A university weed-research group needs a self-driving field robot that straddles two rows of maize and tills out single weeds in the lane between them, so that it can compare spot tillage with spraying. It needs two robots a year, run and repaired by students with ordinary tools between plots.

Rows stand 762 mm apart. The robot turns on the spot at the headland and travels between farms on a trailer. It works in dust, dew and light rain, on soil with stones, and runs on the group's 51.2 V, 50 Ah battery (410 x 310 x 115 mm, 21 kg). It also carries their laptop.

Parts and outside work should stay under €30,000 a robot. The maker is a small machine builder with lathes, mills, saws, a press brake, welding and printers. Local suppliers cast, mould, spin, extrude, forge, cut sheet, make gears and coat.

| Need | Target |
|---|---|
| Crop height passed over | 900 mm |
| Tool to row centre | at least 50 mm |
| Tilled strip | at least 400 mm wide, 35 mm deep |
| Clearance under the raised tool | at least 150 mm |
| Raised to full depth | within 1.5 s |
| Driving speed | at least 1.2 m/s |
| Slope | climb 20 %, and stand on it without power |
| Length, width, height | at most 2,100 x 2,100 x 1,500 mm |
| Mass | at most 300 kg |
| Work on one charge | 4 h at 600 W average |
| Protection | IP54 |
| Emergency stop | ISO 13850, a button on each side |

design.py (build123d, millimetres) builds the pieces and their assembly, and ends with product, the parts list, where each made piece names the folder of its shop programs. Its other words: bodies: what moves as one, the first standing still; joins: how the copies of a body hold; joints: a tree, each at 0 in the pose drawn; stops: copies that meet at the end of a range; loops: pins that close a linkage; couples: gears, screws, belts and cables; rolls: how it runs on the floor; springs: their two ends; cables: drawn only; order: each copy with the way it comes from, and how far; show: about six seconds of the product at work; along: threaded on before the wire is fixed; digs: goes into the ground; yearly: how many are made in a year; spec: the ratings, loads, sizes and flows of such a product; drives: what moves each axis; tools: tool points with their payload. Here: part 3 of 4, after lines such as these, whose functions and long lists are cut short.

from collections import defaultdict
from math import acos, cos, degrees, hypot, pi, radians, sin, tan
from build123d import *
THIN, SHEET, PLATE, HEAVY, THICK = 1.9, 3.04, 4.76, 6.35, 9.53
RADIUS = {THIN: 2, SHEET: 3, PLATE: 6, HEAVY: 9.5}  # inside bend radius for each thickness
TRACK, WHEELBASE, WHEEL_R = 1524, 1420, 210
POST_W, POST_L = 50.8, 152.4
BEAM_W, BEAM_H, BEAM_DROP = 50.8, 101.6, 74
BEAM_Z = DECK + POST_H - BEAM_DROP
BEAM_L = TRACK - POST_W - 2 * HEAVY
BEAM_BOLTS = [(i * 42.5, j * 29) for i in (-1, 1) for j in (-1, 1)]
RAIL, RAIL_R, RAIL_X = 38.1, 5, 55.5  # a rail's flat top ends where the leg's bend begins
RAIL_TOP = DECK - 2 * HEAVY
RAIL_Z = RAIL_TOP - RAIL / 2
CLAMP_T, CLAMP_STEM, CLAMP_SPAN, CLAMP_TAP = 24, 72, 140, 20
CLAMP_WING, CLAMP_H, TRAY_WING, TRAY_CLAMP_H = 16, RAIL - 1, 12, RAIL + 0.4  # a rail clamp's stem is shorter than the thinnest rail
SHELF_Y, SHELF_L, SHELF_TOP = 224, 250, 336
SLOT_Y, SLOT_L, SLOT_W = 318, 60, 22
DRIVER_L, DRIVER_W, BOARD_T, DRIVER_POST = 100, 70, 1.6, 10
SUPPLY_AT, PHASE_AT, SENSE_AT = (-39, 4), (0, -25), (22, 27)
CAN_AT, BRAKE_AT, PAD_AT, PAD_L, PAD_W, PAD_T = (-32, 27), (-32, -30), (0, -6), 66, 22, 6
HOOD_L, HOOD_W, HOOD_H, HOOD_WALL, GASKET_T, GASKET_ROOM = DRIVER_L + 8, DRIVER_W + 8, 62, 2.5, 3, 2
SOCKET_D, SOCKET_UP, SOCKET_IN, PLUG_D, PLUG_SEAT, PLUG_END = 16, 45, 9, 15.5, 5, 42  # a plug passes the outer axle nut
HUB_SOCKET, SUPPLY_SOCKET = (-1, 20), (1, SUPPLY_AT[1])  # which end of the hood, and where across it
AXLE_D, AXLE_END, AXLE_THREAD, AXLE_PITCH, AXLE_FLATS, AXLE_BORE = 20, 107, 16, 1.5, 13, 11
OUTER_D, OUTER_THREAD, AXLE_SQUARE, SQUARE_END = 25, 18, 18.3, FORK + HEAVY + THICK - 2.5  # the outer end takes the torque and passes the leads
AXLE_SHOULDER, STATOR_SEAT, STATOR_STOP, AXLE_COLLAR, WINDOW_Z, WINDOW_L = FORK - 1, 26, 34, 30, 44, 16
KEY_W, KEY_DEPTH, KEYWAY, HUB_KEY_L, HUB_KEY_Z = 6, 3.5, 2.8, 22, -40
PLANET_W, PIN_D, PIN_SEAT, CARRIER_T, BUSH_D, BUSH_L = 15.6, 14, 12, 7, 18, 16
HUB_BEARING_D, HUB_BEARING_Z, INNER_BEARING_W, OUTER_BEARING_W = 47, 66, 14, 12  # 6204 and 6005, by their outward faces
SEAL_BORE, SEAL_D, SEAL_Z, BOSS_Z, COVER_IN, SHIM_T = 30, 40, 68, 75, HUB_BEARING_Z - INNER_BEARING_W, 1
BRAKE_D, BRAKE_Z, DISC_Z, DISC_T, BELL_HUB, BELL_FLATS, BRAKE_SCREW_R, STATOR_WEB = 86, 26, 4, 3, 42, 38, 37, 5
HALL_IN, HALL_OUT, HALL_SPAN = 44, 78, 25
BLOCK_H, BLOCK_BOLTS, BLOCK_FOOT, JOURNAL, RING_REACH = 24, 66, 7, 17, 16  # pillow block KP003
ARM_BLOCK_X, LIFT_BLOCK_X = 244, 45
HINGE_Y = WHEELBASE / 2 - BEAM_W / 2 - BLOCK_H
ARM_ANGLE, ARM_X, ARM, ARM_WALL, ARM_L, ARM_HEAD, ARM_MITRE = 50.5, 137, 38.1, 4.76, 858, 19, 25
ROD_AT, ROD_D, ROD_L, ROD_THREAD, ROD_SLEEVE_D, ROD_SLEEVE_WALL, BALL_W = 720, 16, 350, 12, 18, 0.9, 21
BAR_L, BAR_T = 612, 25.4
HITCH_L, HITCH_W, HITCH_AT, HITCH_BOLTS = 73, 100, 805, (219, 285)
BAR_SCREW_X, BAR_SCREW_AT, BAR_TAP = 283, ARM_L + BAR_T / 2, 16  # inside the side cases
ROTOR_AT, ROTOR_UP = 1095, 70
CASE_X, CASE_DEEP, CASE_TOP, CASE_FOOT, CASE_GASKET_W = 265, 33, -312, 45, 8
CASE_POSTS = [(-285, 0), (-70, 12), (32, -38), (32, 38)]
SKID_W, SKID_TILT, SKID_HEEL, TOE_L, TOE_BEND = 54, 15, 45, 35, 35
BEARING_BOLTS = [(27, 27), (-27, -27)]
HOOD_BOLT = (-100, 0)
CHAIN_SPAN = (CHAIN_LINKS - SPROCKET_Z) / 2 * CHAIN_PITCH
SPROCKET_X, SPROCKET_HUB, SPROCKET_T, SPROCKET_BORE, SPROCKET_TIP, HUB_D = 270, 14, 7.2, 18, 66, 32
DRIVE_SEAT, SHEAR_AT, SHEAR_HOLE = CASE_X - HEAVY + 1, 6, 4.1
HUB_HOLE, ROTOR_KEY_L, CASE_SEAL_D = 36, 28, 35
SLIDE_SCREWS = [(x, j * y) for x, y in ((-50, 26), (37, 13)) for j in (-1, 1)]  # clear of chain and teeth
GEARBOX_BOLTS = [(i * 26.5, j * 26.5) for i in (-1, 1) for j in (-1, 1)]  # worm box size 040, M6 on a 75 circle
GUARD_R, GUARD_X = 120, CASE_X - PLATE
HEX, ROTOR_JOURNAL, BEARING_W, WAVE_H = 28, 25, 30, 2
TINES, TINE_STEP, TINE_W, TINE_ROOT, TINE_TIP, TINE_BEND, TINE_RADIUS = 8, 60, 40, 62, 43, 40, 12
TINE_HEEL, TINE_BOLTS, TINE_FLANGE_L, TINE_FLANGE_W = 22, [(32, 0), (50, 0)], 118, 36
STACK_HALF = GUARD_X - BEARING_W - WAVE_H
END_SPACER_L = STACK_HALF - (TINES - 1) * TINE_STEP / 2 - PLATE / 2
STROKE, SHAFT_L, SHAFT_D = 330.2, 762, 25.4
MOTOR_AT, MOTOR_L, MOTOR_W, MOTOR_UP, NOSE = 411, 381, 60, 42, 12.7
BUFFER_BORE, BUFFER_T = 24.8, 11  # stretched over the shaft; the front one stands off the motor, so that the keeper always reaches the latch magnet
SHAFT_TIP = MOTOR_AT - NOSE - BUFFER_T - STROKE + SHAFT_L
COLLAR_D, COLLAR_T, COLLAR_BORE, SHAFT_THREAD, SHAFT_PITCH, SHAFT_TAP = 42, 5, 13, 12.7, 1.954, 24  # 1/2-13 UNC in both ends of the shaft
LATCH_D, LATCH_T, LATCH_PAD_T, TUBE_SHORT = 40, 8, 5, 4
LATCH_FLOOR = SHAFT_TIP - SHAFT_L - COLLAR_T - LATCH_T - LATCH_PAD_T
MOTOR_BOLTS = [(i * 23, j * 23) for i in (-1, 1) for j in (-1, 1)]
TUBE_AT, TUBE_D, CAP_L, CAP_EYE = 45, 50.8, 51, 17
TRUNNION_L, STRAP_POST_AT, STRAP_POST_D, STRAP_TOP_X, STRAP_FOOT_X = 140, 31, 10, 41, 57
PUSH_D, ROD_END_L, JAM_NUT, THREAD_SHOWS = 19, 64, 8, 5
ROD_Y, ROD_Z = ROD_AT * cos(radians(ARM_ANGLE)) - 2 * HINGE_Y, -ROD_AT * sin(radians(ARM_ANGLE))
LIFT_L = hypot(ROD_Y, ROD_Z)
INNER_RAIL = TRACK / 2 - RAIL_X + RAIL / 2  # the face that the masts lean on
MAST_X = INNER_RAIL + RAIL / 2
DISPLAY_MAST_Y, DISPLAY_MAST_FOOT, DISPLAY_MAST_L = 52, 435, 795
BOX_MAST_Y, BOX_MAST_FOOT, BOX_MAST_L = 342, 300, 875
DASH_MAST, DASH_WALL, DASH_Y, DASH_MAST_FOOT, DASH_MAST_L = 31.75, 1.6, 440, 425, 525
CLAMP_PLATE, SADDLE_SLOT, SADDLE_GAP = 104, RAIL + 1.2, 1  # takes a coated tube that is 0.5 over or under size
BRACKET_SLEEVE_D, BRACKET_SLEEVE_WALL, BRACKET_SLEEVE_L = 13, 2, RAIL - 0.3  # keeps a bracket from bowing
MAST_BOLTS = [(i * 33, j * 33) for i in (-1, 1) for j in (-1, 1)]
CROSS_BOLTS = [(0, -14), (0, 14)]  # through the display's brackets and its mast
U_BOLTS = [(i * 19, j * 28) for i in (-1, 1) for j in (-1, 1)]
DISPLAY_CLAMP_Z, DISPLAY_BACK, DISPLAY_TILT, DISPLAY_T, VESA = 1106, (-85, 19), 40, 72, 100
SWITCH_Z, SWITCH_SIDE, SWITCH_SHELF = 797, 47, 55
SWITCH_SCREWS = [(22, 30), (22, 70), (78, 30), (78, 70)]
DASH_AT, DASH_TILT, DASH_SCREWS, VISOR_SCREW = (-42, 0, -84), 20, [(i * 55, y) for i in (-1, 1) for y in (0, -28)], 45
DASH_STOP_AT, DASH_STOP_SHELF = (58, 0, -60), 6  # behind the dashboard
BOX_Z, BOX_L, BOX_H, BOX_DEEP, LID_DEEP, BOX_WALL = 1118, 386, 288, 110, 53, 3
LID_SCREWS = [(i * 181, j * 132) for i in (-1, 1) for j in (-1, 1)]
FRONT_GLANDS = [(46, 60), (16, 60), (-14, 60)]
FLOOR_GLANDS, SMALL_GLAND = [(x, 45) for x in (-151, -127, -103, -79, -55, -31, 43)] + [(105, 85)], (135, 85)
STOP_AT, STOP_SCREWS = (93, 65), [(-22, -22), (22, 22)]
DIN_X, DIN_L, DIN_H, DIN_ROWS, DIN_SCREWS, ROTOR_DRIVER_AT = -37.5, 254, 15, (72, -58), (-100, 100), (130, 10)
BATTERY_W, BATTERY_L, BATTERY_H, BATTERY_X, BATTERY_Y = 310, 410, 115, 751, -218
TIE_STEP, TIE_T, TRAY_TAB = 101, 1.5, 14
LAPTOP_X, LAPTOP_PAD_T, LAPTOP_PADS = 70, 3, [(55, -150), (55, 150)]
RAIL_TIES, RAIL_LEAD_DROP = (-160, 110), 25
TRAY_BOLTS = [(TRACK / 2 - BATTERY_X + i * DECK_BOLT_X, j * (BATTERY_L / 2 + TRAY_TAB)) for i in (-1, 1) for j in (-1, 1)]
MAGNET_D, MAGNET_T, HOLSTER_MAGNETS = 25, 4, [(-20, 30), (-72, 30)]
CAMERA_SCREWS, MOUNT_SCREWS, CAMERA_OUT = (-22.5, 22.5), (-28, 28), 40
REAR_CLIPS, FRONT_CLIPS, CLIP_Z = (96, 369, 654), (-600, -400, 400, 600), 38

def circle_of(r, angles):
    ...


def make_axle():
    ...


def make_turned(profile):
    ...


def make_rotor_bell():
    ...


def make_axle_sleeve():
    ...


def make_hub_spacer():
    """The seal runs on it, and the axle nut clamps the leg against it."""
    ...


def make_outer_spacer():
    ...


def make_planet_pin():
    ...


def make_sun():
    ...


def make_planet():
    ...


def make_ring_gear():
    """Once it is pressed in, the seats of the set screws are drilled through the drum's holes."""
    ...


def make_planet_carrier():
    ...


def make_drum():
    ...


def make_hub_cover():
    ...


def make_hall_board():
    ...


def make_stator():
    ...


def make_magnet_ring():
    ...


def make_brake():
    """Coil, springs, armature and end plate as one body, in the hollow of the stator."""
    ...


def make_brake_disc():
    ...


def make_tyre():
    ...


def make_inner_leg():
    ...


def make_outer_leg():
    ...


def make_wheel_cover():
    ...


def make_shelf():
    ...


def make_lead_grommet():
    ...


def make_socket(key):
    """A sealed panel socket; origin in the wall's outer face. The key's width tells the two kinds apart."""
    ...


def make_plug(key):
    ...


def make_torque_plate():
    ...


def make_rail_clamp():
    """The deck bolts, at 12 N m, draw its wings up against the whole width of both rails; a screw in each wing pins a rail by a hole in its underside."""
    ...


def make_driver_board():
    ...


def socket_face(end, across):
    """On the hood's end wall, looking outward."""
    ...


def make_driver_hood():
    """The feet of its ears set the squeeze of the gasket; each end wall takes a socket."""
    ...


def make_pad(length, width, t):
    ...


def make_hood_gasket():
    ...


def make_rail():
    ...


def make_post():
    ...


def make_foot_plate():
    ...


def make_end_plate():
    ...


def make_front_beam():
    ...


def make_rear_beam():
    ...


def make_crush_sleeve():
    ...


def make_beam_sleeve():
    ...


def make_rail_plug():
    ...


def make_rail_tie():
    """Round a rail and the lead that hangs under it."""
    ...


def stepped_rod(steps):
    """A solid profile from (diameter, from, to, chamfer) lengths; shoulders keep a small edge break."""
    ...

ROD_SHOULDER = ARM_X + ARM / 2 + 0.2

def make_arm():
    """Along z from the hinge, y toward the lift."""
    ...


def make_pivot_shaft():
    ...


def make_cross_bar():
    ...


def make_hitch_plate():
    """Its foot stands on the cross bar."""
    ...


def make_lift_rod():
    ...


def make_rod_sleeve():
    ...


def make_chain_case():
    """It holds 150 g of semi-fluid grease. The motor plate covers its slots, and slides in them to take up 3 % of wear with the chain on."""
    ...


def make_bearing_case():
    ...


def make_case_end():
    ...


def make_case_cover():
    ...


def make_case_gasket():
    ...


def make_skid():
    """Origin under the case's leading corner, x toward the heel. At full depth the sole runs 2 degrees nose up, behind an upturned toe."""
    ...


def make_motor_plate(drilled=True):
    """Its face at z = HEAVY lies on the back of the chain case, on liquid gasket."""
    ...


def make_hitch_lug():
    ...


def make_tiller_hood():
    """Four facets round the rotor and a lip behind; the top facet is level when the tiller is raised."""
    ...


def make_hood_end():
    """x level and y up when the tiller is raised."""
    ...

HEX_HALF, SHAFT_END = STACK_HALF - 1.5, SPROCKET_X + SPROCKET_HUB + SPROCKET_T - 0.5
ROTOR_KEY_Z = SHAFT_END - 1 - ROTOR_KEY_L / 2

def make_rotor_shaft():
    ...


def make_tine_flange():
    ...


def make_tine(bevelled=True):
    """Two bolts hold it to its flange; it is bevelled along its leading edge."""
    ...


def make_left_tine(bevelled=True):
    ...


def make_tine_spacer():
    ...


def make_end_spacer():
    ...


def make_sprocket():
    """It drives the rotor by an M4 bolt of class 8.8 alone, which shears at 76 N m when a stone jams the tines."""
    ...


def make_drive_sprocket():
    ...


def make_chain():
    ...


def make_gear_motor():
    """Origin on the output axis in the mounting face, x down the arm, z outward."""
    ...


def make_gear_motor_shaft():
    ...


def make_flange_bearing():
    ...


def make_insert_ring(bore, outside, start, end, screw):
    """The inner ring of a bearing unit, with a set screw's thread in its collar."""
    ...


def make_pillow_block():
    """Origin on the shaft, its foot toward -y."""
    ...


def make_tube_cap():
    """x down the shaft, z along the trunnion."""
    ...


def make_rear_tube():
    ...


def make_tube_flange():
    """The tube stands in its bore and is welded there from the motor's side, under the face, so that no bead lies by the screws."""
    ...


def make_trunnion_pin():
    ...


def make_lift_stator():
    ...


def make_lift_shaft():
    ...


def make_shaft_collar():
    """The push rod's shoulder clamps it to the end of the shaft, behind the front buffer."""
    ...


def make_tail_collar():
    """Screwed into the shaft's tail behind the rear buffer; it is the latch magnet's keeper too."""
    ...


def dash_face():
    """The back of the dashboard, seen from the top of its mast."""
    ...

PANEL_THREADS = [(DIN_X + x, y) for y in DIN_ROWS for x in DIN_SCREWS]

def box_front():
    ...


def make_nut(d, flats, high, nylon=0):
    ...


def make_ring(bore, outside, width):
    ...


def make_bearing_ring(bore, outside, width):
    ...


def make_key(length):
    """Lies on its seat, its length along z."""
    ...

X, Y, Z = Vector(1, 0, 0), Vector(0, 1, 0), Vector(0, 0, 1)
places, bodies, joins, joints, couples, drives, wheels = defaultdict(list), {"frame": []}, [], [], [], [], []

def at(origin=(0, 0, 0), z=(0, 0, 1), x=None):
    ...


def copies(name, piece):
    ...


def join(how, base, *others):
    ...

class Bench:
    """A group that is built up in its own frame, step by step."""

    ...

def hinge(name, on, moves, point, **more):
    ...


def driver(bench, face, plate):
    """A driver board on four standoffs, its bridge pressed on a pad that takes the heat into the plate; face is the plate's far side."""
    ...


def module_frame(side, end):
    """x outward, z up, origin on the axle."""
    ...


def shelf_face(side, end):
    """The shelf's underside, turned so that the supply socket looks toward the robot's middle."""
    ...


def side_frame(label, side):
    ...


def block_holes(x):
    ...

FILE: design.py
def beam(name, end, block_x):
    weldment = Bench(name.lower(), Pos(0, end * WHEELBASE / 2, BEAM_Z))
    tube = weldment.put(name, at(z=X * -end, x=Y * -end))
    for side in (-1, 1):
        join("weld", tube, weldment.put("End plate", at((side * BEAM_L / 2, 0, 0), X * side, Y * side), X * side, 20))  # MIG fillet all round
    join("weld", tube, *weldment.fasten("Beam sleeve", at((0, -BEAM_W / 2, 0), Y, X), block_holes(block_x), 60))  # TIG, dressed flush
    return weldment


def beam_bolts(robot, side, end):
    outside, inside = (at((side * x, end * WHEELBASE / 2, BEAM_Z), X * way, Y) for x, way in (((TRACK + POST_W) / 2, side), (BEAM_L / 2, -side)))
    robot.fasten("Washer M10", outside, BEAM_BOLTS, 10)
    robot.fasten("Bolt M10x75", outside * Pos(0, 0, 2), BEAM_BOLTS, 80)
    robot.fasten("Lock nut M10", inside, BEAM_BOLTS, 25)


def pillow_blocks(bench, end, x, shaft_body):
    """Slides a block onto each end of a shaft, its collar inward and its foot toward the beam."""
    for side in (-1, 1):
        place = bench.frame.inverse() * at((side * x, end * HINGE_Y, BEAM_Z), X * -side, Z * (-side * end))
        ring = place * Rot(0, 0, 90)
        bench.step([bench.copy("Pillow block", place, "frame"), bench.copy("Pillow block insert", ring, shaft_body)], -Plane(place).z_dir, 50)
        screw = ring * at((JOURNAL / 2 - 0.02 + 4, 0, RING_REACH - 4), X)
        bench.put("Set screw M4x4", screw, Plane(screw).z_dir, 10, shaft_body)


def block_bolts(robot, end, x):
    spots = block_holes(x)
    robot.fasten("Bolt M6x70", at((0, end * (WHEELBASE + BEAM_W) / 2, BEAM_Z), Y * end, X), spots, 75)
    feet = at((0, end * (HINGE_Y + BLOCK_H - BLOCK_FOOT), BEAM_Z), Y * -end, X * end)
    for way in (-1, 1):
        robot.sidle("Lock nut M6", feet, [p for p in spots if p[1] * way > 0], Y * end * -16, Z * way * 70)


ARM_FRAME = Pos(0, -HINGE_Y, BEAM_Z) * Rot(-ARM_ANGLE, 0, 0)
LIFT_FRAME = at((0, HINGE_Y, BEAM_Z), (0, ROD_Y, ROD_Z), X)
CASE_FACES = {side: at((side * CASE_X, ROTOR_AT, ROTOR_UP), X * side, Y) for side in (-1, 1)}
ROTOR_AXIS = at((0, ROTOR_AT, ROTOR_UP), X, Y)
HITCH_X = sum(HITCH_BOLTS) / 2


def swing_arm():
    arm = Bench("swing arm", ARM_FRAME, "arm")
    shaft = arm.put("Pivot shaft", at(z=X))
    tubes = [arm.put("Arm", at((side * ARM_X, 0, 0), Y, -X), X * side, 160) for side in (-1, 1)]
    bar = arm.put("Cross bar", at((0, ARM_L + BAR_T / 2, 0), X, Y), Y, 20)
    plates = arm.fasten("Hitch plate", Pos(0, ARM_L, ARM / 2 - THICK), [(-HITCH_X, 0), (HITCH_X, 0)], 20)
    join("weld", shaft, *tubes)  # MIG fillets, in a jig
    join("weld", bar, *tubes, *plates)
    pillow_blocks(arm, -1, ARM_BLOCK_X, "arm")
    return arm


def tine_pair(frame):
    """A flange with a tine on each face; a worn tine comes off by its two bolts, with the rotor in place."""
    pair = Bench(f"tine pair {len(places['Tine flange']) + 1}", frame, "tiller rotor")
    pair.put("Tine flange")
    for name, face in (("Tine", Pos(0, 0, -PLATE)), ("Left tine", at((0, 0, 2 * PLATE), -Z, -X))):
        pair.put(name, face, -Plane(face).z_dir, 40)
        pair.fasten("Bolt M8x20", face * at(z=-Z, x=X), TINE_BOLTS, 25)
        pair.fasten("Lock nut M8", face * Pos(0, 0, 2 * PLATE), TINE_BOLTS, 15)
    return pair


def tiller():
    unit = Bench("tiller", ARM_FRAME, "arm")
    rotor = Bench("tine rotor", ARM_FRAME * ROTOR_AXIS, "tiller rotor")
    rotor.put("Rotor shaft")
    first = -(TINES - 1) * TINE_STEP / 2 - PLATE / 2
    rotor.put("End spacer", Pos(0, 0, first - END_SPACER_L), Z, 540)
    for k in range(TINES):
        z = first + k * TINE_STEP
        rotor.take(tine_pair(rotor.frame * Pos(0, 0, z) * Rot(0, 0, 60 * (k + 1))), Z, 340 - z)
        rotor.put("Tine spacer" if k < TINES - 1 else "End spacer", Pos(0, 0, z + PLATE), Z, 300 - z)
    for side in (-1, 1):
        rotor.put("Wave washer", at((0, 0, side * STACK_HALF), Z * side), Z * side, 70)  # takes up what the sawn spacers stray
        place = at((0, 0, side * GUARD_X), Z * -side, X) * Rot(0, 0, 90 * (side > 0))
        rotor.step([rotor.copy("Flange bearing", place, "arm"), rotor.copy("Flange bearing insert", place)], Z * side, 70)
        screw = place * at((ROTOR_JOURNAL / 2 - 0.02 + 6, 0, BEARING_W - 4), X)
        rotor.put("Set screw M5x6", screw, Plane(screw).z_dir, 12)

    level = Pos(0, ROTOR_AT, ROTOR_UP) * Rot(ARM_ANGLE, 0, 0)
    guard = Bench("hood", ARM_FRAME, "arm")
    hood = guard.put("Tiller hood", level * Pos(0, 0, GUARD_R))
    join("weld", hood, *(guard.put("Hood end", level * at((x, 0, 0), X, Y), X * side, 20) for side, x in ((-1, -CASE_X), (1, GUARD_X))))  # stitch welds outside
    unit.take(guard)
    unit.take(rotor, -Plane(level).z_dir, 170)

    for side, name in ((-1, "Bearing case"), (1, "Chain case")):
        face = CASE_FACES[side]
        tray = Bench(name.lower(), ARM_FRAME, "arm")
        case = tray.put(name, face)
        lug = at((side * HITCH_BOLTS[0], HITCH_AT, ARM / 2), Z, X * side)
        ends = tray.put_all("Case end", [face * at((x, 0, 0), X, Y) for x in (CASE_TOP, CASE_FOOT - PLATE)], X * side, 40)
        sole = Vector(0, -cos(radians(SKID_TILT)), sin(radians(SKID_TILT)))
        skid = at(Vector(side * (CASE_X + 1 + SKID_W / 2), ROTOR_AT + CASE_FOOT, ARM / 2) - sole * PLATE, sole, X.cross(-sole))
        join("weld", case, *ends, tray.put("Hitch lug", lug, X * -side, 20), tray.put("Skid", skid, Y, 60))  # the ends all round, grease-tight
        join("press", case, *tray.put_all("Standoff M5x35", [face * Pos(*p) for p in CASE_POSTS], X * -side, 40))
        if side > 0:
            join("press", case, tray.put("Case seal", face, X, 40))
            drive = Bench("tiller drive", ARM_FRAME * face * Pos(-CHAIN_SPAN, 0, -HEAVY), "arm")
            motor = drive.step([drive.copy("Gear motor"), drive.copy("Gear motor shaft", body="drive sprocket")])
            drive.put("Rotor key", Pos(SPROCKET_BORE / 2 - KEY_DEPTH, 0, ROTOR_KEY_Z - CASE_X + HEAVY), X, 10, "drive sprocket")
            drive.put("Motor plate", way=Z, travel=40)
            drive.fasten("Sunk screw M6x16", Pos(0, 0, HEAVY), GEARBOX_BOLTS, 35)
            tray.take(drive, -X, 40)
            tray.fasten("Washer M6", face * Pos(-CHAIN_SPAN, 0, SHEET), SLIDE_SCREWS, 40)
            tray.fasten("Button screw M6x10", face * Pos(-CHAIN_SPAN, 0, SHEET + 1.6), SLIDE_SCREWS, 40)
        unit.take(tray, X * side, 50) if side < 0 else unit.take(tray, X, 130)
        spots = [(x, side * y) for x, y in BEARING_BOLTS]
        unit.fasten("Button screw M8x30", face * Pos(0, 0, SHEET), spots, 40)
        unit.fasten("Button screw M8x20", face * Pos(0, 0, SHEET), [HOOD_BOLT], 40)
        back = face * at(z=-Z, x=X)
        unit.fasten("Lock nut M8", back * Pos(0, 0, PLATE + 10), [(x, -y) for x, y in spots], 14)
        unit.fasten("Lock nut M8", back * Pos(0, 0, PLATE), [HOOD_BOLT], 14)

    driving = ROTOR_AXIS * Pos(-CHAIN_SPAN, 0)
    sprockets = [unit.put("Sprocket", ROTOR_AXIS * Pos(0, 0, SPROCKET_X), X, 40, "tiller rotor")]
    for piece, way, travel in (("Shear bolt", -Y, 58), ("Lock nut M4", Y, 18)):
        unit.put(piece, at(Vector(SPROCKET_X + SHEAR_AT, ROTOR_AT, ROTOR_UP) + way * HUB_D / 2, way, Z), body="tiller rotor", path=[unit.way(way * travel), unit.way(X * 45)])
    sprockets.append(unit.put("Drive sprocket", driving * Pos(0, 0, DRIVE_SEAT), X, 50, "drive sprocket"))
    unit.put("End washer", driving * Pos(0, 0, SHAFT_END + 0.5), X, 15, "drive sprocket")
    unit.put("Button screw M6x12", driving * Pos(0, 0, SHAFT_END + 2.1), X, 20, "drive sprocket")
    chain = unit.put("Chain", ROTOR_AXIS * Pos(0, 0, SPROCKET_X + SPROCKET_HUB + SPROCKET_T / 2), in_place="wound")  # laid on open, and closed with its link

    hinge("tiller rotor", "arm", "tiller rotor", unit.point(0, ROTOR_AT, ROTOR_UP))
    hinge("drive sprocket", "arm", "drive sprocket", unit.point(0, ROTOR_AT - CHAIN_SPAN, ROTOR_UP))
    couples.append({"follows": "drive sprocket", "drive": "tiller rotor", "between": sprockets[::-1], "belt": chain})
    drives.append({"joint": "tiller rotor", "by": motor, "rated": 27, "peak": 58, "speed": 1200})  # 2.4 N m, and 5.2 at 40 A, x 15 through a worm of 75 %
    return unit


def hitch(robot):
    arm = Bench("", ARM_FRAME, "arm")
    front = at((0, HITCH_AT, ARM / 2 - THICK), -Z, X)
    arm.fasten("Bolt M8x25", front, [(side * x, 0) for side in (-1, 1) for x in HITCH_BOLTS], 30)
    for side, face in CASE_FACES.items():
        arm.sidle("Lock nut M8", Pos(0, HITCH_AT, ARM / 2 + SHEET), [(side * HITCH_BOLTS[1], 0)], Z * 18, X * side * 60)
        arm.sidle("Bolt M8x16", Pos(0, BAR_SCREW_AT, ARM / 2 + SHEET), [(side * BAR_SCREW_X, 0)], Z * 17, X * side * 60)
        arm.put("Case gasket", face * Pos(0, 0, CASE_DEEP), X * side, 30)
        arm.put("Case cover", face * Pos(0, 0, CASE_DEEP + GASKET_ROOM), X * side, 30)
        arm.fasten("Button screw M5x12", face * Pos(0, 0, CASE_DEEP + GASKET_ROOM + SHEET), CASE_POSTS, 20)
    robot.steps += arm.steps


def lift():
    unit = Bench("lift", LIFT_FRAME, "lift motor")
    motor = unit.step([unit.copy("Lift stator", Pos(0, 0, MOTOR_AT)), unit.copy("Lift shaft", Pos(0, 0, SHAFT_TIP), "lift shaft")])
    for z, way in ((SHAFT_TIP - SHAFT_L, -Z), (SHAFT_TIP - BUFFER_T, Z)):
        join("press", motor[1], unit.put("Lift buffer", Pos(0, 0, z), way, 20, "lift shaft"))
    unit.put("Tail collar", Pos(0, 0, SHAFT_TIP - SHAFT_L), -Z, 25, "lift shaft")

    tail = Bench("rear tube", LIFT_FRAME, "lift motor")
    tube = tail.put("Rear tube", Pos(0, 0, TUBE_AT))
    cap = tail.put("Tube cap", at(z=X, x=Z), -Z, 15)
    join("weld", tube, cap, tail.put("Tube flange", Pos(0, 0, MOTOR_AT - THICK), Z, 15))  # TIG
    join("press", cap, tail.put("Trunnion pin", at(z=X), X, 110), tail.put("Strap post", at((0, 0, STRAP_POST_AT), X), X, 90))
    pad = tail.put("Latch pad", Pos(0, 0, LATCH_FLOOR), Z, MOTOR_AT)
    join("glue", pad, cap, tail.put("Latch magnet", Pos(0, 0, LATCH_FLOOR + LATCH_PAD_T), Z, MOTOR_AT))
    unit.take(tail, -Z, 380)
    for side in (-1, 1):
        unit.sidle("Cap screw M5x20", at((0, 0, MOTOR_AT - THICK), -Z, X), [p for p in MOTOR_BOLTS if p[0] * side > 0], Z * -24, X * side * 80)
    pillow_blocks(unit, 1, LIFT_BLOCK_X, "lift motor")

    unit.put("Shaft collar", Pos(0, 0, SHAFT_TIP), Z, 15, "lift shaft")
    unit.put("Push rod", Pos(0, 0, SHAFT_TIP + COLLAR_T), Z, 30, "lift shaft")
    unit.put("Jam nut M16", Pos(0, 0, LIFT_L - ROD_END_L - JAM_NUT), Z, 40, "lift shaft")
    unit.step([unit.copy("Rod end", Pos(0, 0, LIFT_L), "lift shaft"), unit.copy("Rod end ball", at((0, 0, LIFT_L), X), "arm")], Z, 30)

    hinge("arm", "frame", "arm", [0, -HINGE_Y, BEAM_Z], range=[-27, 0])
    hinge("trunnion", "frame", "lift motor", [0, HINGE_Y, BEAM_Z], range=[-2, 2])
    joints.append({"name": "lift", "type": "slide", "on": "lift motor", "moves": "lift shaft", "at": unit.point(0, 0, SHAFT_TIP), "axis": unit.way(Z), "range": [0, STROKE]})
    # At 54 kg the tiller asks 460 N of the lift when raised and 200 at full depth; the straps give 230 and 320. The motor so pushes 120 N at depth (135 with a clean hood),
    # and would hold 130 between spots, with the tines 110 above the ground, so the PLC raises them into the latch after every spot. Fully raised, the latch magnet holds it with no current; the motor's peak pulls it off.
    # A loss of power at depth frees 8 J: the tines swing up to 135 above the ground at most, 75 of stroke short of the buffer, and settle at 20 to 30.
    drives.append({"joint": "lift", "by": motor, "rated": 156, "peak": 1061, "speed": 1500})
    return unit


def strap_ends(side):
    return [(LIFT_FRAME * Pos(side * x, 0, z)).position for x, z in ((STRAP_TOP_X, STRAP_POST_AT), (STRAP_FOOT_X, LIFT_L))]


def couple_lift(robot):
    arm = Bench("", ARM_FRAME * Pos(0, ROD_AT, 0), "arm")
    for side in (-1, 1):
        arm.put("Rod sleeve", at((side * BALL_W / 2, 0, 0), X * side), -Z, 40)
    arm.put("Lift rod", at(z=X), -X, ROD_L + 10)
    for side in (-1, 1):
        end = at((side * ROD_SHOULDER, 0, 0), X * side)
        arm.put("Washer M12", end, X * side, 25)
        arm.put("Lock nut M12", end * Pos(0, 0, 2.5), X * side, 25)
    robot.steps += arm.steps
    for side in (-1, 1):
        top, foot = strap_ends(side)
        along = (foot - top).normalized()
        robot.put("Strap", at(top, along, X - along * along.X), body="lift motor", in_place="tied")  # stretched and hooked on


def saddle(centre, side, across):
    """On a tube, with its web toward side."""
    return at(Vector(centre) + side * (RAIL / 2 - SADDLE_GAP), -side, across)


def mast(robot, name, side, y, foot):
    """A mast crosses the inner rail; a saddle on each draws the two together, with 3 N m on the bolts."""
    on_mast, on_rail = saddle((side * MAST_X, y, RAIL_Z), X * -side, Y), saddle((side * (INNER_RAIL - RAIL / 2), y, RAIL_Z), X * side, Z)
    robot.put("Saddle", on_mast, Z, 120)
    robot.put(name, Pos(side * MAST_X, y, foot), Z, RAIL_Z + CLAMP_PLATE / 2 - foot + 20)
    robot.fasten("Bolt M8x25", on_rail * Pos(0, 0, PLATE), MAST_BOLTS, 80)
    for way in (-1, 1):
        robot.sidle("Lock nut M8", on_mast * Pos(0, 0, PLATE), [p for p in MAST_BOLTS if p[0] * way > 0], X * side * 16, Y * way * 60)


DISPLAY_FRAME = at((DISPLAY_BACK[0] - MAST_X, DISPLAY_MAST_Y, DISPLAY_CLAMP_Z + DISPLAY_BACK[1]), (-cos(radians(DISPLAY_TILT)), 0, sin(radians(DISPLAY_TILT))), -Y)
SWITCH_CHEEK = at((-MAST_X, DISPLAY_MAST_Y - RAIL / 2 - PLATE, SWITCH_Z), -Y, X)
SWITCH_FRAME = SWITCH_CHEEK * at((-SWITCH_SIDE - SHEET - RADIUS[SHEET], -50, SHEET + RADIUS[SHEET] + 90), -X, Y)
CONVERTER_FRAME = SWITCH_CHEEK * at((10, SWITCH_SHELF + SHEET + RADIUS[SHEET], SHEET + RADIUS[SHEET] + 45), Y, X)
DASH_TOP = Pos(-INNER_RAIL - DASH_MAST / 2, DASH_Y, DASH_MAST_FOOT + DASH_MAST_L)
PENDANT_FRAME = at((-(TRACK + POST_W) / 2, 734, 1022), -X, -Y)
BOX_FRAME = at((MAST_X + RAIL / 2 + PLATE, BOX_MAST_Y, BOX_Z), X, Y)

ROTOR_DRIVER = at((*ROTOR_DRIVER_AT, BOX_WALL), Z, Y)
BATTERY_FRAME = Pos(BATTERY_X, BATTERY_Y, RAIL_TOP + SHEET)
PLUG_FRAME = BATTERY_FRAME * at((-118, -BATTERY_L / 2, 82), -Y, X) * Rot(0, 0, 40)
DASH_STOP = DASH_TOP * Pos(*DASH_STOP_AT)
LAPTOP_FRAME = BATTERY_FRAME * Pos(LAPTOP_X, 0, BATTERY_H + LAPTOP_PAD_T)
DIN_UNITS = {"Lift interface": (0, -127, 45, 4), "PLC": (0, -55, 95, 10), "Logic supply": (0, 15, 40, 4), "Safety relay": (0, 49, 22.5, 3), "Precharge relay": (0, 74, 22.5, 2),
             "Fuse strip": (1, -91, 144, 6), "Contactor": (1, 5, 44, 2), "Main fuse": (1, 43, 27, 1), "Brake chopper": (1, 73, 30, 2)}  # row, place, width, terminals a side
DIN_LEVEL = BOX_WALL + PLATE + DIN_H - 7.5


def cling(robot, name, frame, back, seats, post):
    """A handheld unit that magnets in its back hold to a post."""
    unit = Bench(name.lower(), frame)
    case = unit.put(name)
    magnets = unit.put_all("Magnet", [back.location * Pos(*p) for p in seats], -back.z_dir, 10)
    join("glue", case, *magnets)
    join("magnet", post, *magnets)
    robot.take(unit, unit.way(back.z_dir), 20)


def left_equipment(robot):
    mast(robot, "Display mast", -1, DISPLAY_MAST_Y, DISPLAY_MAST_FOOT)
    back = saddle((-MAST_X, DISPLAY_MAST_Y, SWITCH_Z), -Y, X)
    robot.put("Saddle", back, Z, 520)
    front, rear = (at((-MAST_X, DISPLAY_MAST_Y + way * RAIL / 2, DISPLAY_CLAMP_Z), Y * way, X * -way) for way in (-1, 1))
    robot.put("Front display bracket", front, -Y, 20)
    robot.put_all("Bracket sleeve", [front * Pos(*p, -BRACKET_SLEEVE_L) for p in MAST_BOLTS], Y, 45)
    robot.put("Rear display bracket", rear, Y, 20)
    robot.fasten("Bolt M8x60", front * Pos(0, 0, SHEET), MAST_BOLTS + CROSS_BOLTS, 65)
    robot.fasten("Lock nut M8", rear * Pos(0, 0, SHEET), MAST_BOLTS + CROSS_BOLTS, 22)
    head = Bench("display", DISPLAY_FRAME)
    head.step([head.copy("Display"), head.copy("Display screen", Pos(0, 0, DISPLAY_T - 1.5))])
    for side, lean in ((-1, 8), (1, 20)):
        head.put("Aerial", Pos(side * 140, 42, 48) * Rot(DISPLAY_TILT - lean, 0, 0) * at(z=X * side, x=Z * -side), X * side, 15)
    robot.take(head, Plane(DISPLAY_FRAME).z_dir, 30)
    robot.fasten("Cap screw M4x10", DISPLAY_FRAME * at((0, 0, -SHEET), -Z, X), [(i * VESA / 2, j * VESA / 2) for i in (-1, 1) for j in (-1, 1)], 14)

    shelf = Bench("switch and converter")
    shelf.put("Switch bracket", SWITCH_CHEEK)
    shelf.put("Ethernet switch", SWITCH_FRAME, -X, 20)
    shelf.fasten("Cap screw M4x10", SWITCH_FRAME * at((0, 90, -SHEET), -Z, X), SWITCH_SCREWS, 14)
    shelf.put("Converter", CONVERTER_FRAME, Z, 40)
    shelf.fasten("Cap screw M4x12", CONVERTER_FRAME * Pos(0, 0, 3), [(-44, 0), (44, 0)], 16)
    shelf.fasten("Lock nut M4", CONVERTER_FRAME * at((0, 0, -SHEET), -Z, X), [(-44, 0), (44, 0)], 12)
    robot.put("Clamp plate", SWITCH_CHEEK * Pos(0, 0, -PLATE), -Y, 20)
    robot.take(shelf, -Y, 30)
    robot.fasten("Bolt M8x25", back * Pos(0, 0, PLATE), MAST_BOLTS, 80)
    robot.fasten("Lock nut M8", SWITCH_CHEEK * Pos(0, 0, SHEET), MAST_BOLTS, 18)

    robot.put("Dash mast", DASH_TOP * Pos(0, 0, -DASH_MAST_L), Z, 190)
    robot.put_all("U bolt", [at((-INNER_RAIL - DASH_MAST, DASH_Y, RAIL_Z + z), X, Y) for _, z in U_BOLTS[:2]], -X, 95)
    plate = at((RAIL - INNER_RAIL, DASH_Y, RAIL_Z), X, Y)
    robot.put("U bolt plate", plate, X, 25)
    robot.fasten("Lock nut M6", plate * Pos(0, 0, PLATE), U_BOLTS, 20)
    dash = Bench("dashboard", DASH_TOP)
    dash.put("Visor")
    face = dash_face()
    dash.step([dash.copy("Dashboard", face.location), dash.copy("Dashboard screen", face.location * Pos(0, 0, 38.5))], face.z_dir, 100)
    back = face.location * Pos(0, 0, -4)
    dash.put("Pendant rest", back * Pos(0, 0, -THIN), -face.z_dir, 15)
    for screws, under in ((DASH_SCREWS[:2], 0), (DASH_SCREWS[2:], THIN)):
        dash.put_all("Cap screw M4x12", [back * at((*p, -under), -Z, X) for p in screws], -face.z_dir, 16)
    stop = Bench("dashboard stop", DASH_STOP)
    stop.put("Dash stop box")
    stop.put("Small gland", at(z=-Z, x=X), -Z, 15)
    dash.take(stop, Z, 60)
    dash.put_all("Cap screw M4x12", [Pos(*DASH_STOP_AT) * at((-y, z, -DASH_STOP_SHELF), -Z, X) for y, z in STOP_SCREWS], -Z, 20)
    dash.put("Stop button", Pos(*DASH_STOP_AT) * Pos(0, 0, 46), Z, 40)
    robot.take(dash, Z, 150)
    for piece, way, travel in (("Cap screw M4x50", Y, 55), ("Lock nut M4", -Y, 20)):
        robot.put(piece, DASH_TOP * at(way * (DASH_MAST / 2 + 4.2) - Z * VISOR_SCREW, way), way, travel)
    cling(robot, "Pendant", PENDANT_FRAME, Plane.XY, [(0, 0)], "Post-2")


def right_equipment(robot):
    mast(robot, "Enclosure mast", 1, BOX_MAST_Y, BOX_MAST_FOOT)
    inside = Bench("panel", BOX_FRAME)
    panel = inside.put("Panel", Pos(0, 0, BOX_WALL))
    floor = Pos(0, 0, BOX_WALL + PLATE)
    rails = inside.fasten("DIN rail", floor, [(DIN_X, y) for y in DIN_ROWS], 15)
    inside.fasten("Washer M4", floor * Pos(0, 0, 1), PANEL_THREADS, 15)
    inside.fasten("Button screw M4x6", floor * Pos(0, 0, 1.8), PANEL_THREADS, 15)
    driver(inside, ROTOR_DRIVER, panel)

    box = Bench("enclosure", BOX_FRAME)
    box.put("Enclosure")
    front = at((-BOX_L / 2, 0, 0), -X, -Y)
    stop = front * Pos(-STOP_AT[0], STOP_AT[1])
    box.put("Stop box", stop, -X, 20)
    box.fasten("Cap screw M4x12", box_front().location * Pos(*STOP_AT, BOX_WALL), STOP_SCREWS, 16)
    box.put("Stop button", stop * Pos(0, 0, 46), -X, 40)
    box.take(inside, Z, 120)
    box.fasten("Gland", front, [(-y, z) for y, z in FRONT_GLANDS], 15)
    for gland, seats in (("Gland", FLOOR_GLANDS), ("Small gland", [SMALL_GLAND])):
        box.fasten(gland, at((0, -BOX_H / 2, 0), -Y, X), seats, 15)
    back = saddle((MAST_X, BOX_MAST_Y, BOX_Z), X, Y)
    robot.put("Saddle", back, Z, 130)
    robot.put("Clamp plate", BOX_FRAME * Pos(0, 0, -PLATE), X, 20)
    robot.take(box, X, 30)
    robot.fasten("Button screw M8x30", BOX_FRAME * floor, MAST_BOLTS, 110)
    robot.fasten("Lock nut M8", back * Pos(0, 0, PLATE), MAST_BOLTS, 60)
    for name, (row, x, *_) in DIN_UNITS.items():
        join("snap", rails[row], robot.put(name, BOX_FRAME * Pos(x, DIN_ROWS[row], DIN_LEVEL), X, 110))
    robot.put("Enclosure lid", BOX_FRAME * Pos(0, 0, BOX_DEEP), X, 20)
    robot.fasten("Cap screw M5x16", BOX_FRAME * Pos(0, 0, BOX_DEEP + 8), LID_SCREWS, 65)

    tray = robot.put("Battery tray", BATTERY_FRAME * Pos(0, 0, -SHEET), Z, 75)
    for way in (-1, 1):
        clamp = Bench(f"tray clamp {len(places['Tray clamp']) + 1}", Pos(TRACK / 2, BATTERY_Y + way * (BATTERY_L / 2 + TRAY_TAB), RAIL_TOP))
        clamp.put("Tray clamp", at((0, CLAMP_T / 2, -TRAY_CLAMP_H), -Y, X))
        clamp.fasten("Bolt M8x16", at((0, 0, -RAIL - 16), -Z, X), [(-RAIL_X, 0), (RAIL_X, 0)], 20)
        robot.take(clamp, -Z, 50)
    robot.fasten("Button screw M8x20", BATTERY_FRAME, TRAY_BOLTS, 25)
    battery = robot.put("Battery", BATTERY_FRAME, Z, 20)
    for k in (-1, 0, 1):
        tie = robot.put("Battery tie", BATTERY_FRAME * at((0, k * TIE_STEP, -SHEET), -Y, X), in_place="tied")
        joins.extend([tie, other, "tie"] for other in (battery, tray))
    join("press", battery, robot.put("Battery plug", PLUG_FRAME, -Y, 20))  # plugged in and latched; pulled, it isolates the robot
    pads = robot.fasten("Laptop pad", BATTERY_FRAME * Pos(0, 0, BATTERY_H), LAPTOP_PADS, 15)
    for piece in (battery, robot.put("Laptop", LAPTOP_FRAME, Z, 20)):
        join("glue", piece, *pads)
    cling(robot, "Terminal", at(((TRACK + POST_W) / 2, -660, 1036), -Y, X), Plane.YZ, HOLSTER_MAGNETS, "Post-3")


def rivet_nuts(robot, tube, face, points):
    join("crimp", tube, *robot.fasten("Rivet nut", face * Pos(0, 0, -10), points, 15))  # upset behind the wall with a rivet tool


def beam_equipment(robot):
    top = Pos(0, -WHEELBASE / 2, BEAM_Z + BEAM_H / 2)
    rivet_nuts(robot, "Front beam-1", top, [(x, 0) for x in MOUNT_SCREWS])
    robot.put("Camera mount", top, Z, 15)
    robot.fasten("Button screw M5x12", top * Pos(0, 0, SHEET), [(x, 0) for x in MOUNT_SCREWS], 18)
    robot.put("Camera", top * Pos(0, -CAMERA_OUT), -Y, 30)
    robot.fasten("Button screw M3x8", top * Pos(0, -CAMERA_OUT, SHEET), [(x, 0) for x in CAMERA_SCREWS], 12)
    for name, tube, end, spots in (("Small clip", "Rear beam-1", 1, REAR_CLIPS), ("Large clip", "Front beam-1", -1, FRONT_CLIPS)):
        face = at((0, end * (WHEELBASE - BEAM_W) / 2, BEAM_Z + CLIP_Z), Y * -end, X * end)
        seats = [(end * x, 0) for x in spots]
        rivet_nuts(robot, tube, face, seats)
        robot.fasten(name, face, seats, 15)
        robot.fasten("Button screw M5x12", face * Pos(0, 0, 1.6), seats, 18)


def whole_robot():
    robot = Bench("robot")
    robot.take(side_frame("left", -1))
    for name, end, block_x in (("Front beam", -1, ARM_BLOCK_X), ("Rear beam", 1, LIFT_BLOCK_X)):
        robot.take(beam(name, end, block_x), X, 30)
        beam_bolts(robot, -1, end)
    robot.take(side_frame("right", 1), X, 30)
    for end in (-1, 1):
        beam_bolts(robot, 1, end)
    robot.take(swing_arm(), Y, 60)
    block_bolts(robot, -1, ARM_BLOCK_X)
    robot.take(tiller(), Plane(ARM_FRAME).z_dir, 120)
    hitch(robot)
    robot.take(lift(), Z, 400)
    block_bolts(robot, 1, LIFT_BLOCK_X)
    couple_lift(robot)
    left_equipment(robot)
    right_equipment(robot)
    beam_equipment(robot)
    return robot


order = whole_robot().steps  # threads in metal that have no lock nut go in with thread locker


# ======== Cables ========
def route(d, corners, finish="black rubber", shift=(0, 0, 0)):
    """A cable through corners, each rounded to more than three diameters; a corner may be (body, point)."""
    held = [c if isinstance(c[0], str) else ("frame", c) for c in corners]
    points = [Vector(*p) + (Vector(shift) if 0 < k < len(held) - 1 else Vector()) for k, (_, p) in enumerate(held)]
    runs = [b - a for a, b in zip(points, points[1:])]
    through = [[held[0][0], list(points[0]), list(runs[0].normalized())]]
    for (body, _), p, a, b in zip(held[1:], points[1:], runs, runs[1:]):
        need = 3.3 * d * tan(radians(a.get_angle(b)) / 2)
        cut = max(need, min(70, 0.35 * a.length, 0.35 * b.length) if d > 5.5 else 0, 1)
        through += [[body, list(p + run.normalized() * way * cut), list(run.normalized())] for run, way in ((a, -1), (b, 1))]
    through.append([held[-1][0], list(points[-1]), list(runs[-1].normalized())])
    return {"d": d, "finish": finish, "through": [t for k, t in enumerate(through) if k == 0 or (Vector(t[1]) - Vector(through[k - 1][1])).length > 0.5]}


def spots(frame, *points):
    return [tuple((frame * Pos(*p)).position) for p in points]


def abreast(corners, offset):
    """The corners of a lead that keeps an offset beside a line."""
    points, offset = [Vector(c) for c in corners], Vector(offset)
    out = [points[0] + offset]
    for a, b, c in zip(points, points[1:], points[2:]):
        along = (b - a).normalized()
        mitre = (along + (c - b).normalized()).normalized()
        out.append(b + offset - along * (offset.dot(mitre) / along.dot(mitre)))
        offset -= mitre * 2 * offset.dot(mitre)
    return [tuple(p) for p in out + [points[-1] + offset]]


def driver_lead(face, spot, rise):
    """From a connector on a driver board straight up."""
    return spots(face, (*spot, DRIVER_POST + BOARD_T), (*spot, rise))


def socket_spots(side, end, seat, *points):
    return spots(module_frame(side, end) * shelf_face(side, end) * Pos(0, 0, PLATE) * socket_face(*seat).location, *points)


def hub_leads(side, end):
    """Hall lead, three phases and the brake's lead: side by side through the axle, up behind the cover and over the hood into the hub plug."""
    frame = module_frame(side, end)
    hub, over = frame * at(z=X, x=Z), SLOT_Y - SHELF_Y - PLATE - SOCKET_UP
    line = spots(frame, (WINDOW_Z, 0, 0), (AXLE_END + 15, 0, 0), (AXLE_END + 15, 0, SLOT_Y)) + socket_spots(side, end, HUB_SOCKET, (0, over, -HOOD_L / 2), (0, over, PLUG_END + 20), (0, 0, PLUG_END + 20), (0, 0, PLUG_END))
    inside = [(3, 43.4, [(HALL_IN + 3.5, 0, 43.4)]), (3.6, 41.2, [(22, 3.2, 41.2), (47, 17.1, 41.2)]), (3.6, 38.8, [(22, 2, 38.8), (44, 4, 36)]),
              (3, 38.4, [(17, -2, 38.4), (26.8, -15.5, 38.4), (26.8, -15.5, BRAKE_Z)]), (3.6, 41.2, [(22, -3.2, 41.2), (47, -17.1, 41.2)])]
    return [route(d, [*spots(hub, *ends[::-1], (*place, z)), *abreast(line, Vector(spots(hub, (*place, 0))[0]) - hub.position)[1:]])
            for (d, z, ends), place in zip(inside, circle_of(3.3, range(0, 360, 72)))]


def pigtails(side, end):
    """From the sockets to the board, under a driver's hood."""
    face, inner, level = module_frame(side, end) * shelf_face(side, end), HOOD_L / 2 - SOCKET_IN, PLATE + SOCKET_UP
    leads = [(3.6, HUB_SOCKET, -3.7 * (1 - k), -2, (PHASE_AT[0] + 10 * (k - 1), PHASE_AT[1])) for k in range(3)] + [(3, HUB_SOCKET, 2, 2, SENSE_AT), (3, HUB_SOCKET, -3, 2, BRAKE_AT)]
    leads += [(3.6, SUPPLY_SOCKET, y, 4, (SUPPLY_AT[0], SUPPLY_AT[1] + y)) for y in (-3.6, 3.6)] + [(3, SUPPLY_SOCKET, 0, 6, CAN_AT)]
    return [route(d, [*spots(face, (way * inner, across + y, level + z), (way * (inner - 14), across + y, level + z)), *driver_lead(face, spot, level + z)[::-1]]) for d, (way, across), y, z, spot in leads]


def wheel_supply(side, end):
    """The last run of a wheel's lead, in under the rail clamp to its plug."""
    return socket_spots(side, end, SUPPLY_SOCKET, (0, 0, PLUG_END + 144), (0, 0, PLUG_END))


def terminal(name, way, side):
    row, x, width, ways = DIN_UNITS[name]
    return x + (way + 0.5) * width / ways - width / 2, DIN_ROWS[row] + 36 * side, DIN_LEVEL + 56


def from_box(gland):
    """From a terminal through a gland in the enclosure's floor, down behind the mast and out between the rails."""
    bundle = [(9.5 * i, 9.5 * j) for j in range(2) for i in range(4)] + [(36, 4.75)]
    (x, z), (across, along) = [*FLOOR_GLANDS, SMALL_GLAND][gland], bundle[gland]
    drop = spots(BOX_FRAME, (x, DIN_ROWS[1] - 45, z), (x, -BOX_H / 2 - 57, z))
    round_mast = [(808 + along, 378 + across / 2, 912)] if x < 0 else []
    return drop + round_mast + [(729 + across, 385 + along, 900), (729 + across, 368 + along, 720), (781 + along, 402 + across, 650), (781 + along, 402 + across, 506 - across)]


def coil(d, corners, radius=9.5, pitch=14):
    """A coiled cord along a slack line."""
    line, through = Edge.make_spline([Vector(c) for c in corners]), []
    quarters = int(line.length / pitch) * 4
    for k in range(quarters + 1):
        centre, along = line @ (k / quarters), line % (k / quarters)
        across = (X - along * along.X).normalized()
        out = across * cos(k * pi / 2) + along.cross(across) * sin(k * pi / 2)
        through.append(["frame", list(centre + out * radius), list((along.cross(out) * 2 * pi * radius + along * pitch).normalized())])
    return through


def harness():
    loom_y, loom_z = BEAM_W / 2 - WHEELBASE / 2 + 15, BEAM_Z + CLIP_Z - 22
    to_beam = [(778, 120, 506), (778, -490, 506), (762, -535, 640), (762, -618, 880), (762, -618, 1020), (712, -616, 1120), (660, loom_y, loom_z), (370, loom_y, loom_z), (280, -622, 1156)]
    to_left = [(-280, -622, 1156), (-370, loom_y, loom_z), (-660, loom_y, loom_z), (-712, -616, 1120), (-762, -618, 1020), (-762, -618, 880), (-762, -535, 640)]
    offset = lambda line, *v: [tuple(Vector(p) + Vector(v)) for p in line]
    on = lambda body, line: [(body, p) for p in line]
    cables = [c for side in (-1, 1) for end in (-1, 1) for c in hub_leads(side, end) + pigtails(side, end)]

    under_rail = [(-TRACK / 2 - RAIL_X, y, RAIL_Z - RAIL / 2 - RAIL_LEAD_DROP + 5) for y in (-400, 340)]
    cables += [route(9, [*from_box(0), (792, 60, 492), (792, -340, 492), *wheel_supply(1, -1)]),
               route(9, [*from_box(4)[:-2], (770, 450, 640), *wheel_supply(1, 1)]),
               route(9, [*from_box(1), *offset(to_beam + to_left, -5, -5, -5), (-762, -470, 600), *wheel_supply(-1, -1)]),
               route(9, [*from_box(2), *offset(to_beam + to_left, 5, 5, -5), (-770, -505, 530), *under_rail, *wheel_supply(-1, 1)]),
               route(7, [*from_box(3), *offset(to_beam + to_left, 5, -5, 5), (-755, -520, 530), (-762, -170, 530), (-762, -90, 640), *spots(CONVERTER_FRAME, (-20, -58, -110), (-20, -58, -26))])]

    motor = ARM_FRAME * CASE_FACES[1] * Pos(-CHAIN_SPAN - 243, 16, -42 - HEAVY)
    down_arm = spots(ARM_FRAME, (145, 130, 26), (145, 690, 26), (195, 735, 10), (225, 765, -40), (325, 765, -30), (325, 650, 40)) + spots(motor, (-70, 0, 0), (0, 0, 0))
    for d, plug, gland, in_loom, aside in ((9, PHASE_AT, 7, (-5, 5, 5), 0), (3, SENSE_AT, 8, (0, -11, 0), -6)):
        x, z = [*FLOOR_GLANDS, SMALL_GLAND][gland]
        cables.append(route(d, [*driver_lead(BOX_FRAME * ROTOR_DRIVER, plug, 120), *spots(BOX_FRAME, (x, -70, 120), (x, -115, z)), *from_box(gland)[1:], *offset(to_beam, *in_loom),
                                (190 + aside, -590, 1150), *on("arm", offset(down_arm, aside, 0, 0))]))

    for gland, finish, y in ((6, "red rubber", -4.5), (5, "black rubber", 4.5)):
        cables.append(route(8, [*from_box(gland), (755 + y, 200, 488), (755 + y, -490, 488), (755 + y, -495, 615), *spots(PLUG_FRAME, (y, -95, 30), (y, -75, 13), (y, -49, 13))], finish))

    clip_y, clip_z = (WHEELBASE - BEAM_W) / 2 - 9.5, BEAM_Z + CLIP_Z - 16.5
    for d, gland, lift_x, rise, inside in ((9, 1, 8, -3.5, [(-139, -14, 60), (-139, 16, 60)]), (6, 0, -8, 4.5, [(-149.5, 46, 60)])):
        y, z = FRONT_GLANDS[gland]
        cables.append(route(d, [*spots(BOX_FRAME, *inside, (-BOX_L / 2 - 70, y, z)), (700, 90, 1120 + rise), (700, 560, 1125 + rise), (690, clip_y, clip_z + rise), (75, clip_y, clip_z + rise), (20, 650, 1180),
                                *on("lift motor", spots(LIFT_FRAME, (lift_x, 38, 75), (lift_x, 36.5, 300), (lift_x, 36.5, MOTOR_AT - 14)))]))

    laptop = LAPTOP_FRAME * Pos(0, 0, 8)
    cables += [route(5, [*spots(BOX_FRAME, (-79, 27, 40), (-79, 5, 40), (-152, 5, 40), (-172, *FRONT_GLANDS[2]), (-BOX_L / 2 - 50, *FRONT_GLANDS[2])), (830, 60, 900), *spots(laptop, (10, 240, 0), (10, 175, 0))]),
               route(4, [(-45, -750, 1158), (-70, -750, 1158), (-80, -720, 1185), (-40, -650, 1176), *offset(to_beam[:1:-1], 0, 10, 0), *spots(laptop, (-60, -250, -10), (-60, -215, 0), (-60, -175, 0))]),
               route(4, [(808, -690, 971), (835, -690, 952), (810, -600, 860), *spots(laptop, (-20, -225, 0), (-20, -175, 0))]),
               route(5, spots(BOX_FRAME, (-BOX_L / 2 - 16, *STOP_AT), (-172, *STOP_AT), (-172, 80, 110), (*terminal("Safety relay", 2, -1)[:2], 110), terminal("Safety relay", 2, -1)), "yellow rubber"),
               route(7, spots(BOX_FRAME, (43, -13, 52), (43, 14, 52), (-6, 14, 52), (-6, -13, 52)), "red rubber")]  # main fuse to contactor
    for d, high, *ends in ((7, 100, ("Contactor", 1, 1), ("Fuse strip", 5, 1)),  # to the switched ways
                           (4, 112, ("Main fuse", 0, 1), ("Fuse strip", 4, 1)),  # to the unswitched ways
                           (3, 90, ("Fuse strip", 3, 1), ("Logic supply", 0, -1)),
                           (3, 88, ("Logic supply", 1, 1), ("PLC", 8, 1)),
                           (3, 88, ("Logic supply", 2, 1), ("Safety relay", 0, 1)),
                           (3, 88, ("PLC", 1, 1), ("Lift interface", 2, 1)),  # 24 V and trigger
                           (4, 90, ("PLC", 0, -1), ("Fuse strip", 1, 1)),  # CAN
                           (3, 100, ("Fuse strip", 0, 1), ("Safety relay", 1, -1)),  # the dashboard's stop button
                           (3, 88, ("Safety relay", 0, -1), ("PLC", 9, -1)),  # the stop, at once
                           (3, 88, ("Safety relay", 2, 1), ("Precharge relay", 1, 1)),  # the stop, delayed
                           (5, 122, ("Precharge relay", 0, -1), ("Contactor", 0, 1)),  # resistor, coil and mirror contact
                           (5, 92, ("Brake chopper", 0, -1), ("Contactor", 1, -1))):
        a, b = (terminal(*end) for end in ends)
        cables.append(route(d, spots(BOX_FRAME, a, (*a[:2], high), (*b[:2], high), b), "red rubber"))
    way = terminal("Fuse strip", 2, 1)
    cables.append(route(9, [*spots(BOX_FRAME, way, (*way[:2], 135)), *driver_lead(BOX_FRAME * ROTOR_DRIVER, SUPPLY_AT, 132)[::-1]]))
    way = terminal("Fuse strip", 1, 1)
    cables.append(route(3, [*spots(BOX_FRAME, way, (*way[:2], 146)), *driver_lead(BOX_FRAME * ROTOR_DRIVER, CAN_AT, 143)[::-1]]))  # CAN, out and back

    socket = lambda x, y, out: spots(SWITCH_FRAME, (x, y, 65 + out), (x, y, 65))
    under = lambda x, drop: spots(DISPLAY_FRAME, (x, -80, 22), (x, -80 - drop, 22))
    cables += [route(6, [*under(100, 50), (-890, -120, 830), (-900, -60, 730), (-860, 30, 630), (-865, 0, 575), (-880, -50, 620), (-915, -20, 740), *socket(136, 24, 55)], "#4fc060 rubber"),
               route(5, [*under(-100, 40), (-880, 60, 980), (-800, -130, 900), (-740, -120, 760), *spots(CONVERTER_FRAME, (0, -58, -90), (0, -58, -26))]),
               route(5, [*spots(CONVERTER_FRAME, (20, -58, -26), (20, -58, -170)), (-900, 30, 700), *socket(40, 66, 45)]),
               route(5, [*under(-70, 40), (-800, 130, 900), (-780, 200, 620), (-780, 380, 610), *spots(DASH_TOP * dash_face().location, (30, -110, 20), (30, -53, 20))]),
               route(4, [*spots(DASH_STOP, (0, 0, 16), (0, 0, -60), (-39, 0, -130), (-39, 0, -220)), (-720, 395, 650), (-765, 340, 600), (-770, 300, 500), (-770, -110, 505), (-745, -110, 640), *spots(CONVERTER_FRAME, (10, -58, -120), (10, -58, -26))])]
    spiral = coil(3, [(-812, 728, 925), (-822, 675, 790), (-850, 600, 640), (-862, 540, 590), (-850, 525, 420), (-850, 490, 290), (-855, 440, 380), (-860, 405, 600), (-820, 385, 760)])
    first, last = spots(PENDANT_FRAME, (0, -70, 12))[0], spots(DASH_TOP * dash_face().location, (55, -53, 20))[0]
    cables.append({"d": 3, "finish": "black rubber", "through": [["frame", list(first), [0, 0, -1]], *spiral, ["frame", list(last), [0.3, 0, 1]]]})
    return cables


if __name__ == "__main__":
    assembly = Compound(children=[
        *copies("Axle", make_axle()),  # Axle
        *copies("Rotor bell", make_rotor_bell()),  # Rotor bell
        *copies("Sun", make_sun()),  # Sun
        *copies("Planet", make_planet()),  # Planet
        *copies("Planet bush", make_bearing_ring(PIN_D, BUSH_D + 0.04, BUSH_L)),  # Planet bush
        *copies("Planet pin", make_planet_pin()),  # Planet pin
        *copies("Planet carrier", make_planet_carrier()),  # Planet carrier
        *copies("Axle sleeve", make_axle_sleeve()),  # Axle sleeve
        *copies("Hub spacer", make_hub_spacer()),  # Hub spacer
        *copies("Outer spacer", make_outer_spacer()),  # Outer spacer
        *copies("Ring gear", make_ring_gear()),  # Ring gear
        *copies("Drum", make_drum()),  # Drum
        *copies("Hub cover", make_hub_cover()),  # Hub cover
        *copies("Hall board", make_hall_board()),  # Hall board
        *copies("Stator", make_stator()),  # Stator
        *copies("Magnet ring", make_magnet_ring()),  # Magnet ring
        *copies("Brake", make_brake()),  # Brake
        *copies("Brake disc", make_brake_disc()),  # Brake disc
        *copies("Rotor bearing inner ring", make_bearing_ring(20, 23.8, 7)),  # Rotor bearing inner ring
        *copies("Rotor bearing outer ring", make_bearing_ring(24, 32, 7)),  # Rotor bearing outer ring
        *copies("Hub bearing inner ring", make_bearing_ring(AXLE_D, 28.6, INNER_BEARING_W)),  # Hub bearing inner ring
        *copies("Hub bearing outer ring", make_bearing_ring(28.8, HUB_BEARING_D, INNER_BEARING_W)),  # Hub bearing outer ring
        *copies("Outer bearing inner ring", make_bearing_ring(OUTER_D, 32, OUTER_BEARING_W)),  # Outer bearing inner ring
        *copies("Outer bearing outer ring", make_bearing_ring(32.2, HUB_BEARING_D, OUTER_BEARING_W)),  # Outer bearing outer ring
        *copies("Shaft seal", make_bearing_ring(SEAL_BORE - 0.3, SEAL_D + 0.2, 7)),  # Shaft seal
        *copies("Shim", make_ring(AXLE_D + 0.1, 28, SHIM_T)),  # Shim
        *copies("Hub key", make_key(HUB_KEY_L)),  # Hub key
        *copies("Rotor key", make_key(ROTOR_KEY_L)),  # Rotor key
        *copies("Tyre", make_tyre()),  # Tyre
        *copies("Outer leg", make_outer_leg()),  # Outer leg
        *copies("Inner leg", make_inner_leg()),  # Inner leg
        *copies("Wheel cover", make_wheel_cover()),  # Wheel cover
        *copies("Shelf", make_shelf()),  # Shelf
        *copies("Torque plate", make_torque_plate()),  # Torque plate
        *copies("Rail clamp", make_rail_clamp()),  # Rail clamp
        *copies("Driver board", make_driver_board()),  # Driver board
        *copies("Thermal pad", make_pad(PAD_L, PAD_W, PAD_T)),  # Thermal pad
        *copies("Driver hood", make_driver_hood()),  # Driver hood
        *copies("Hood gasket", make_hood_gasket()),  # Hood gasket
        *copies("Hub socket", make_socket(2)),  # Hub socket
        *copies("Hub plug", make_plug(2)),  # Hub plug
        *copies("Supply socket", make_socket(3.5)),  # Supply socket
        *copies("Supply plug", make_plug(3.5)),  # Supply plug
        *copies("Socket nut", make_nut(SOCKET_D, 19, 3)),  # Socket nut
        *copies("Lead grommet", make_lead_grommet()),  # Lead grommet
        *copies("Rail", make_rail()),  # Rail
        *copies("Rail plug", make_rail_plug()),  # Rail plug
        *copies("Rail tie", make_rail_tie()),  # Rail tie
        *copies("Post", make_post()),  # Post
        *copies("Foot plate", make_foot_plate()),  # Foot plate
        *copies("Crush sleeve", make_crush_sleeve()),  # Crush sleeve
        *copies("Front beam", make_front_beam()),  # Front beam
        *copies("Rear beam", make_rear_beam()),  # Rear beam
        *copies("End plate", make_end_plate()),  # End plate
        *copies("Beam sleeve", make_beam_sleeve()),  # Beam sleeve
        *copies("Pivot shaft", make_pivot_shaft()),  # Pivot shaft
        *copies("Arm", make_arm()),  # Arm
        *copies("Cross bar", make_cross_bar()),  # Cross bar
        *copies("Hitch plate", make_hitch_plate()),  # Hitch plate
        *copies("Pillow block", make_pillow_block()),  # Pillow block
        *copies("Pillow block insert", make_insert_ring(JOURNAL, 25, -8, RING_REACH, 4)),  # Pillow block insert
        *copies("Lift rod", make_lift_rod()),  # Lift rod
        *copies("Rod sleeve", make_rod_sleeve()),  # Rod sleeve
        *copies("Chain case", make_chain_case()),  # Chain case
        *copies("Bearing case", make_bearing_case()),  # Bearing case
        *copies("Case cover", make_case_cover()),  # Case cover
        *copies("Case end", make_case_end()),  # Case end
        *copies("Case gasket", make_case_gasket()),  # Case gasket
        *copies("Case seal", make_bearing_ring(ROTOR_JOURNAL - 0.3, CASE_SEAL_D + 0.2, 4)),  # Case seal
        *copies("Skid", make_skid()),  # Skid
        *copies("Motor plate", make_motor_plate()),  # Motor plate
        *copies("Hitch lug", make_hitch_lug()),  # Hitch lug
        *copies("Tiller hood", make_tiller_hood()),  # Tiller hood
        *copies("Hood end", make_hood_end()),  # Hood end
        *copies("Rotor shaft", make_rotor_shaft()),  # Rotor shaft
        *copies("Tine", make_tine()),  # Tine
        *copies("Left tine", make_left_tine()),  # Left tine
        *copies("Tine flange", make_tine_flange()),  # Tine flange
        *copies("Tine spacer", make_tine_spacer()),  # Tine spacer
        *copies("End spacer", make_end_spacer()),  # End spacer
        *copies("Sprocket", make_sprocket()),  # Sprocket
        *copies("Drive sprocket", make_drive_sprocket()),  # Drive sprocket
        *copies("Wave washer", make_ring(ROTOR_JOURNAL + 0.4, 38, WAVE_H)),  # Wave washer
        *copies("Chain", make_chain()),  # Chain
        *copies("End washer", make_ring(6.4, 24, 1.6)),  # End washer
        *copies("Gear motor", make_gear_motor()),  # Gear motor
        *copies("Gear motor shaft", make_gear_motor_shaft()),  # Gear motor shaft
        *copies("Flange bearing", make_flange_bearing()),  # Flange bearing
        *copies("Flange bearing insert", make_insert_ring(ROTOR_JOURNAL, 38, 2.2, BEARING_W, 5)),  # Flange bearing insert
        *copies("Lift stator", make_lift_stator()),  # Lift stator
        *copies("Lift shaft", make_lift_shaft()),  # Lift shaft
        *copies("Shaft collar", make_shaft_collar()),  # Shaft collar
        *copies("Tail collar", make_tail_collar()),  # Tail collar
        *copies("Lift buffer", make_bearing_ring(BUFFER_BORE, COLLAR_D - 1, BUFFER_T)),  # Lift buffer
        *copies("Latch magnet", make_turned(stepped_rod([(LATCH_D, 0, LATCH_T, 0.5)]))),  # Latch magnet
        *copies("Latch pad", make_turned(stepped_rod([(LATCH_D - 2, 0, LATCH_PAD_T, 0.5)]))),  # Latch pad
        *copies("Rear tube", make_rear_tube()),  # Rear tube
        *copies("Tube cap", make_tube_cap()),  # Tube cap
        *copies("Tube flange", make_tube_flange()),  # Tube flange
        *copies("Trunnion pin", make_trunnion_pin()),  # Trunnion pin
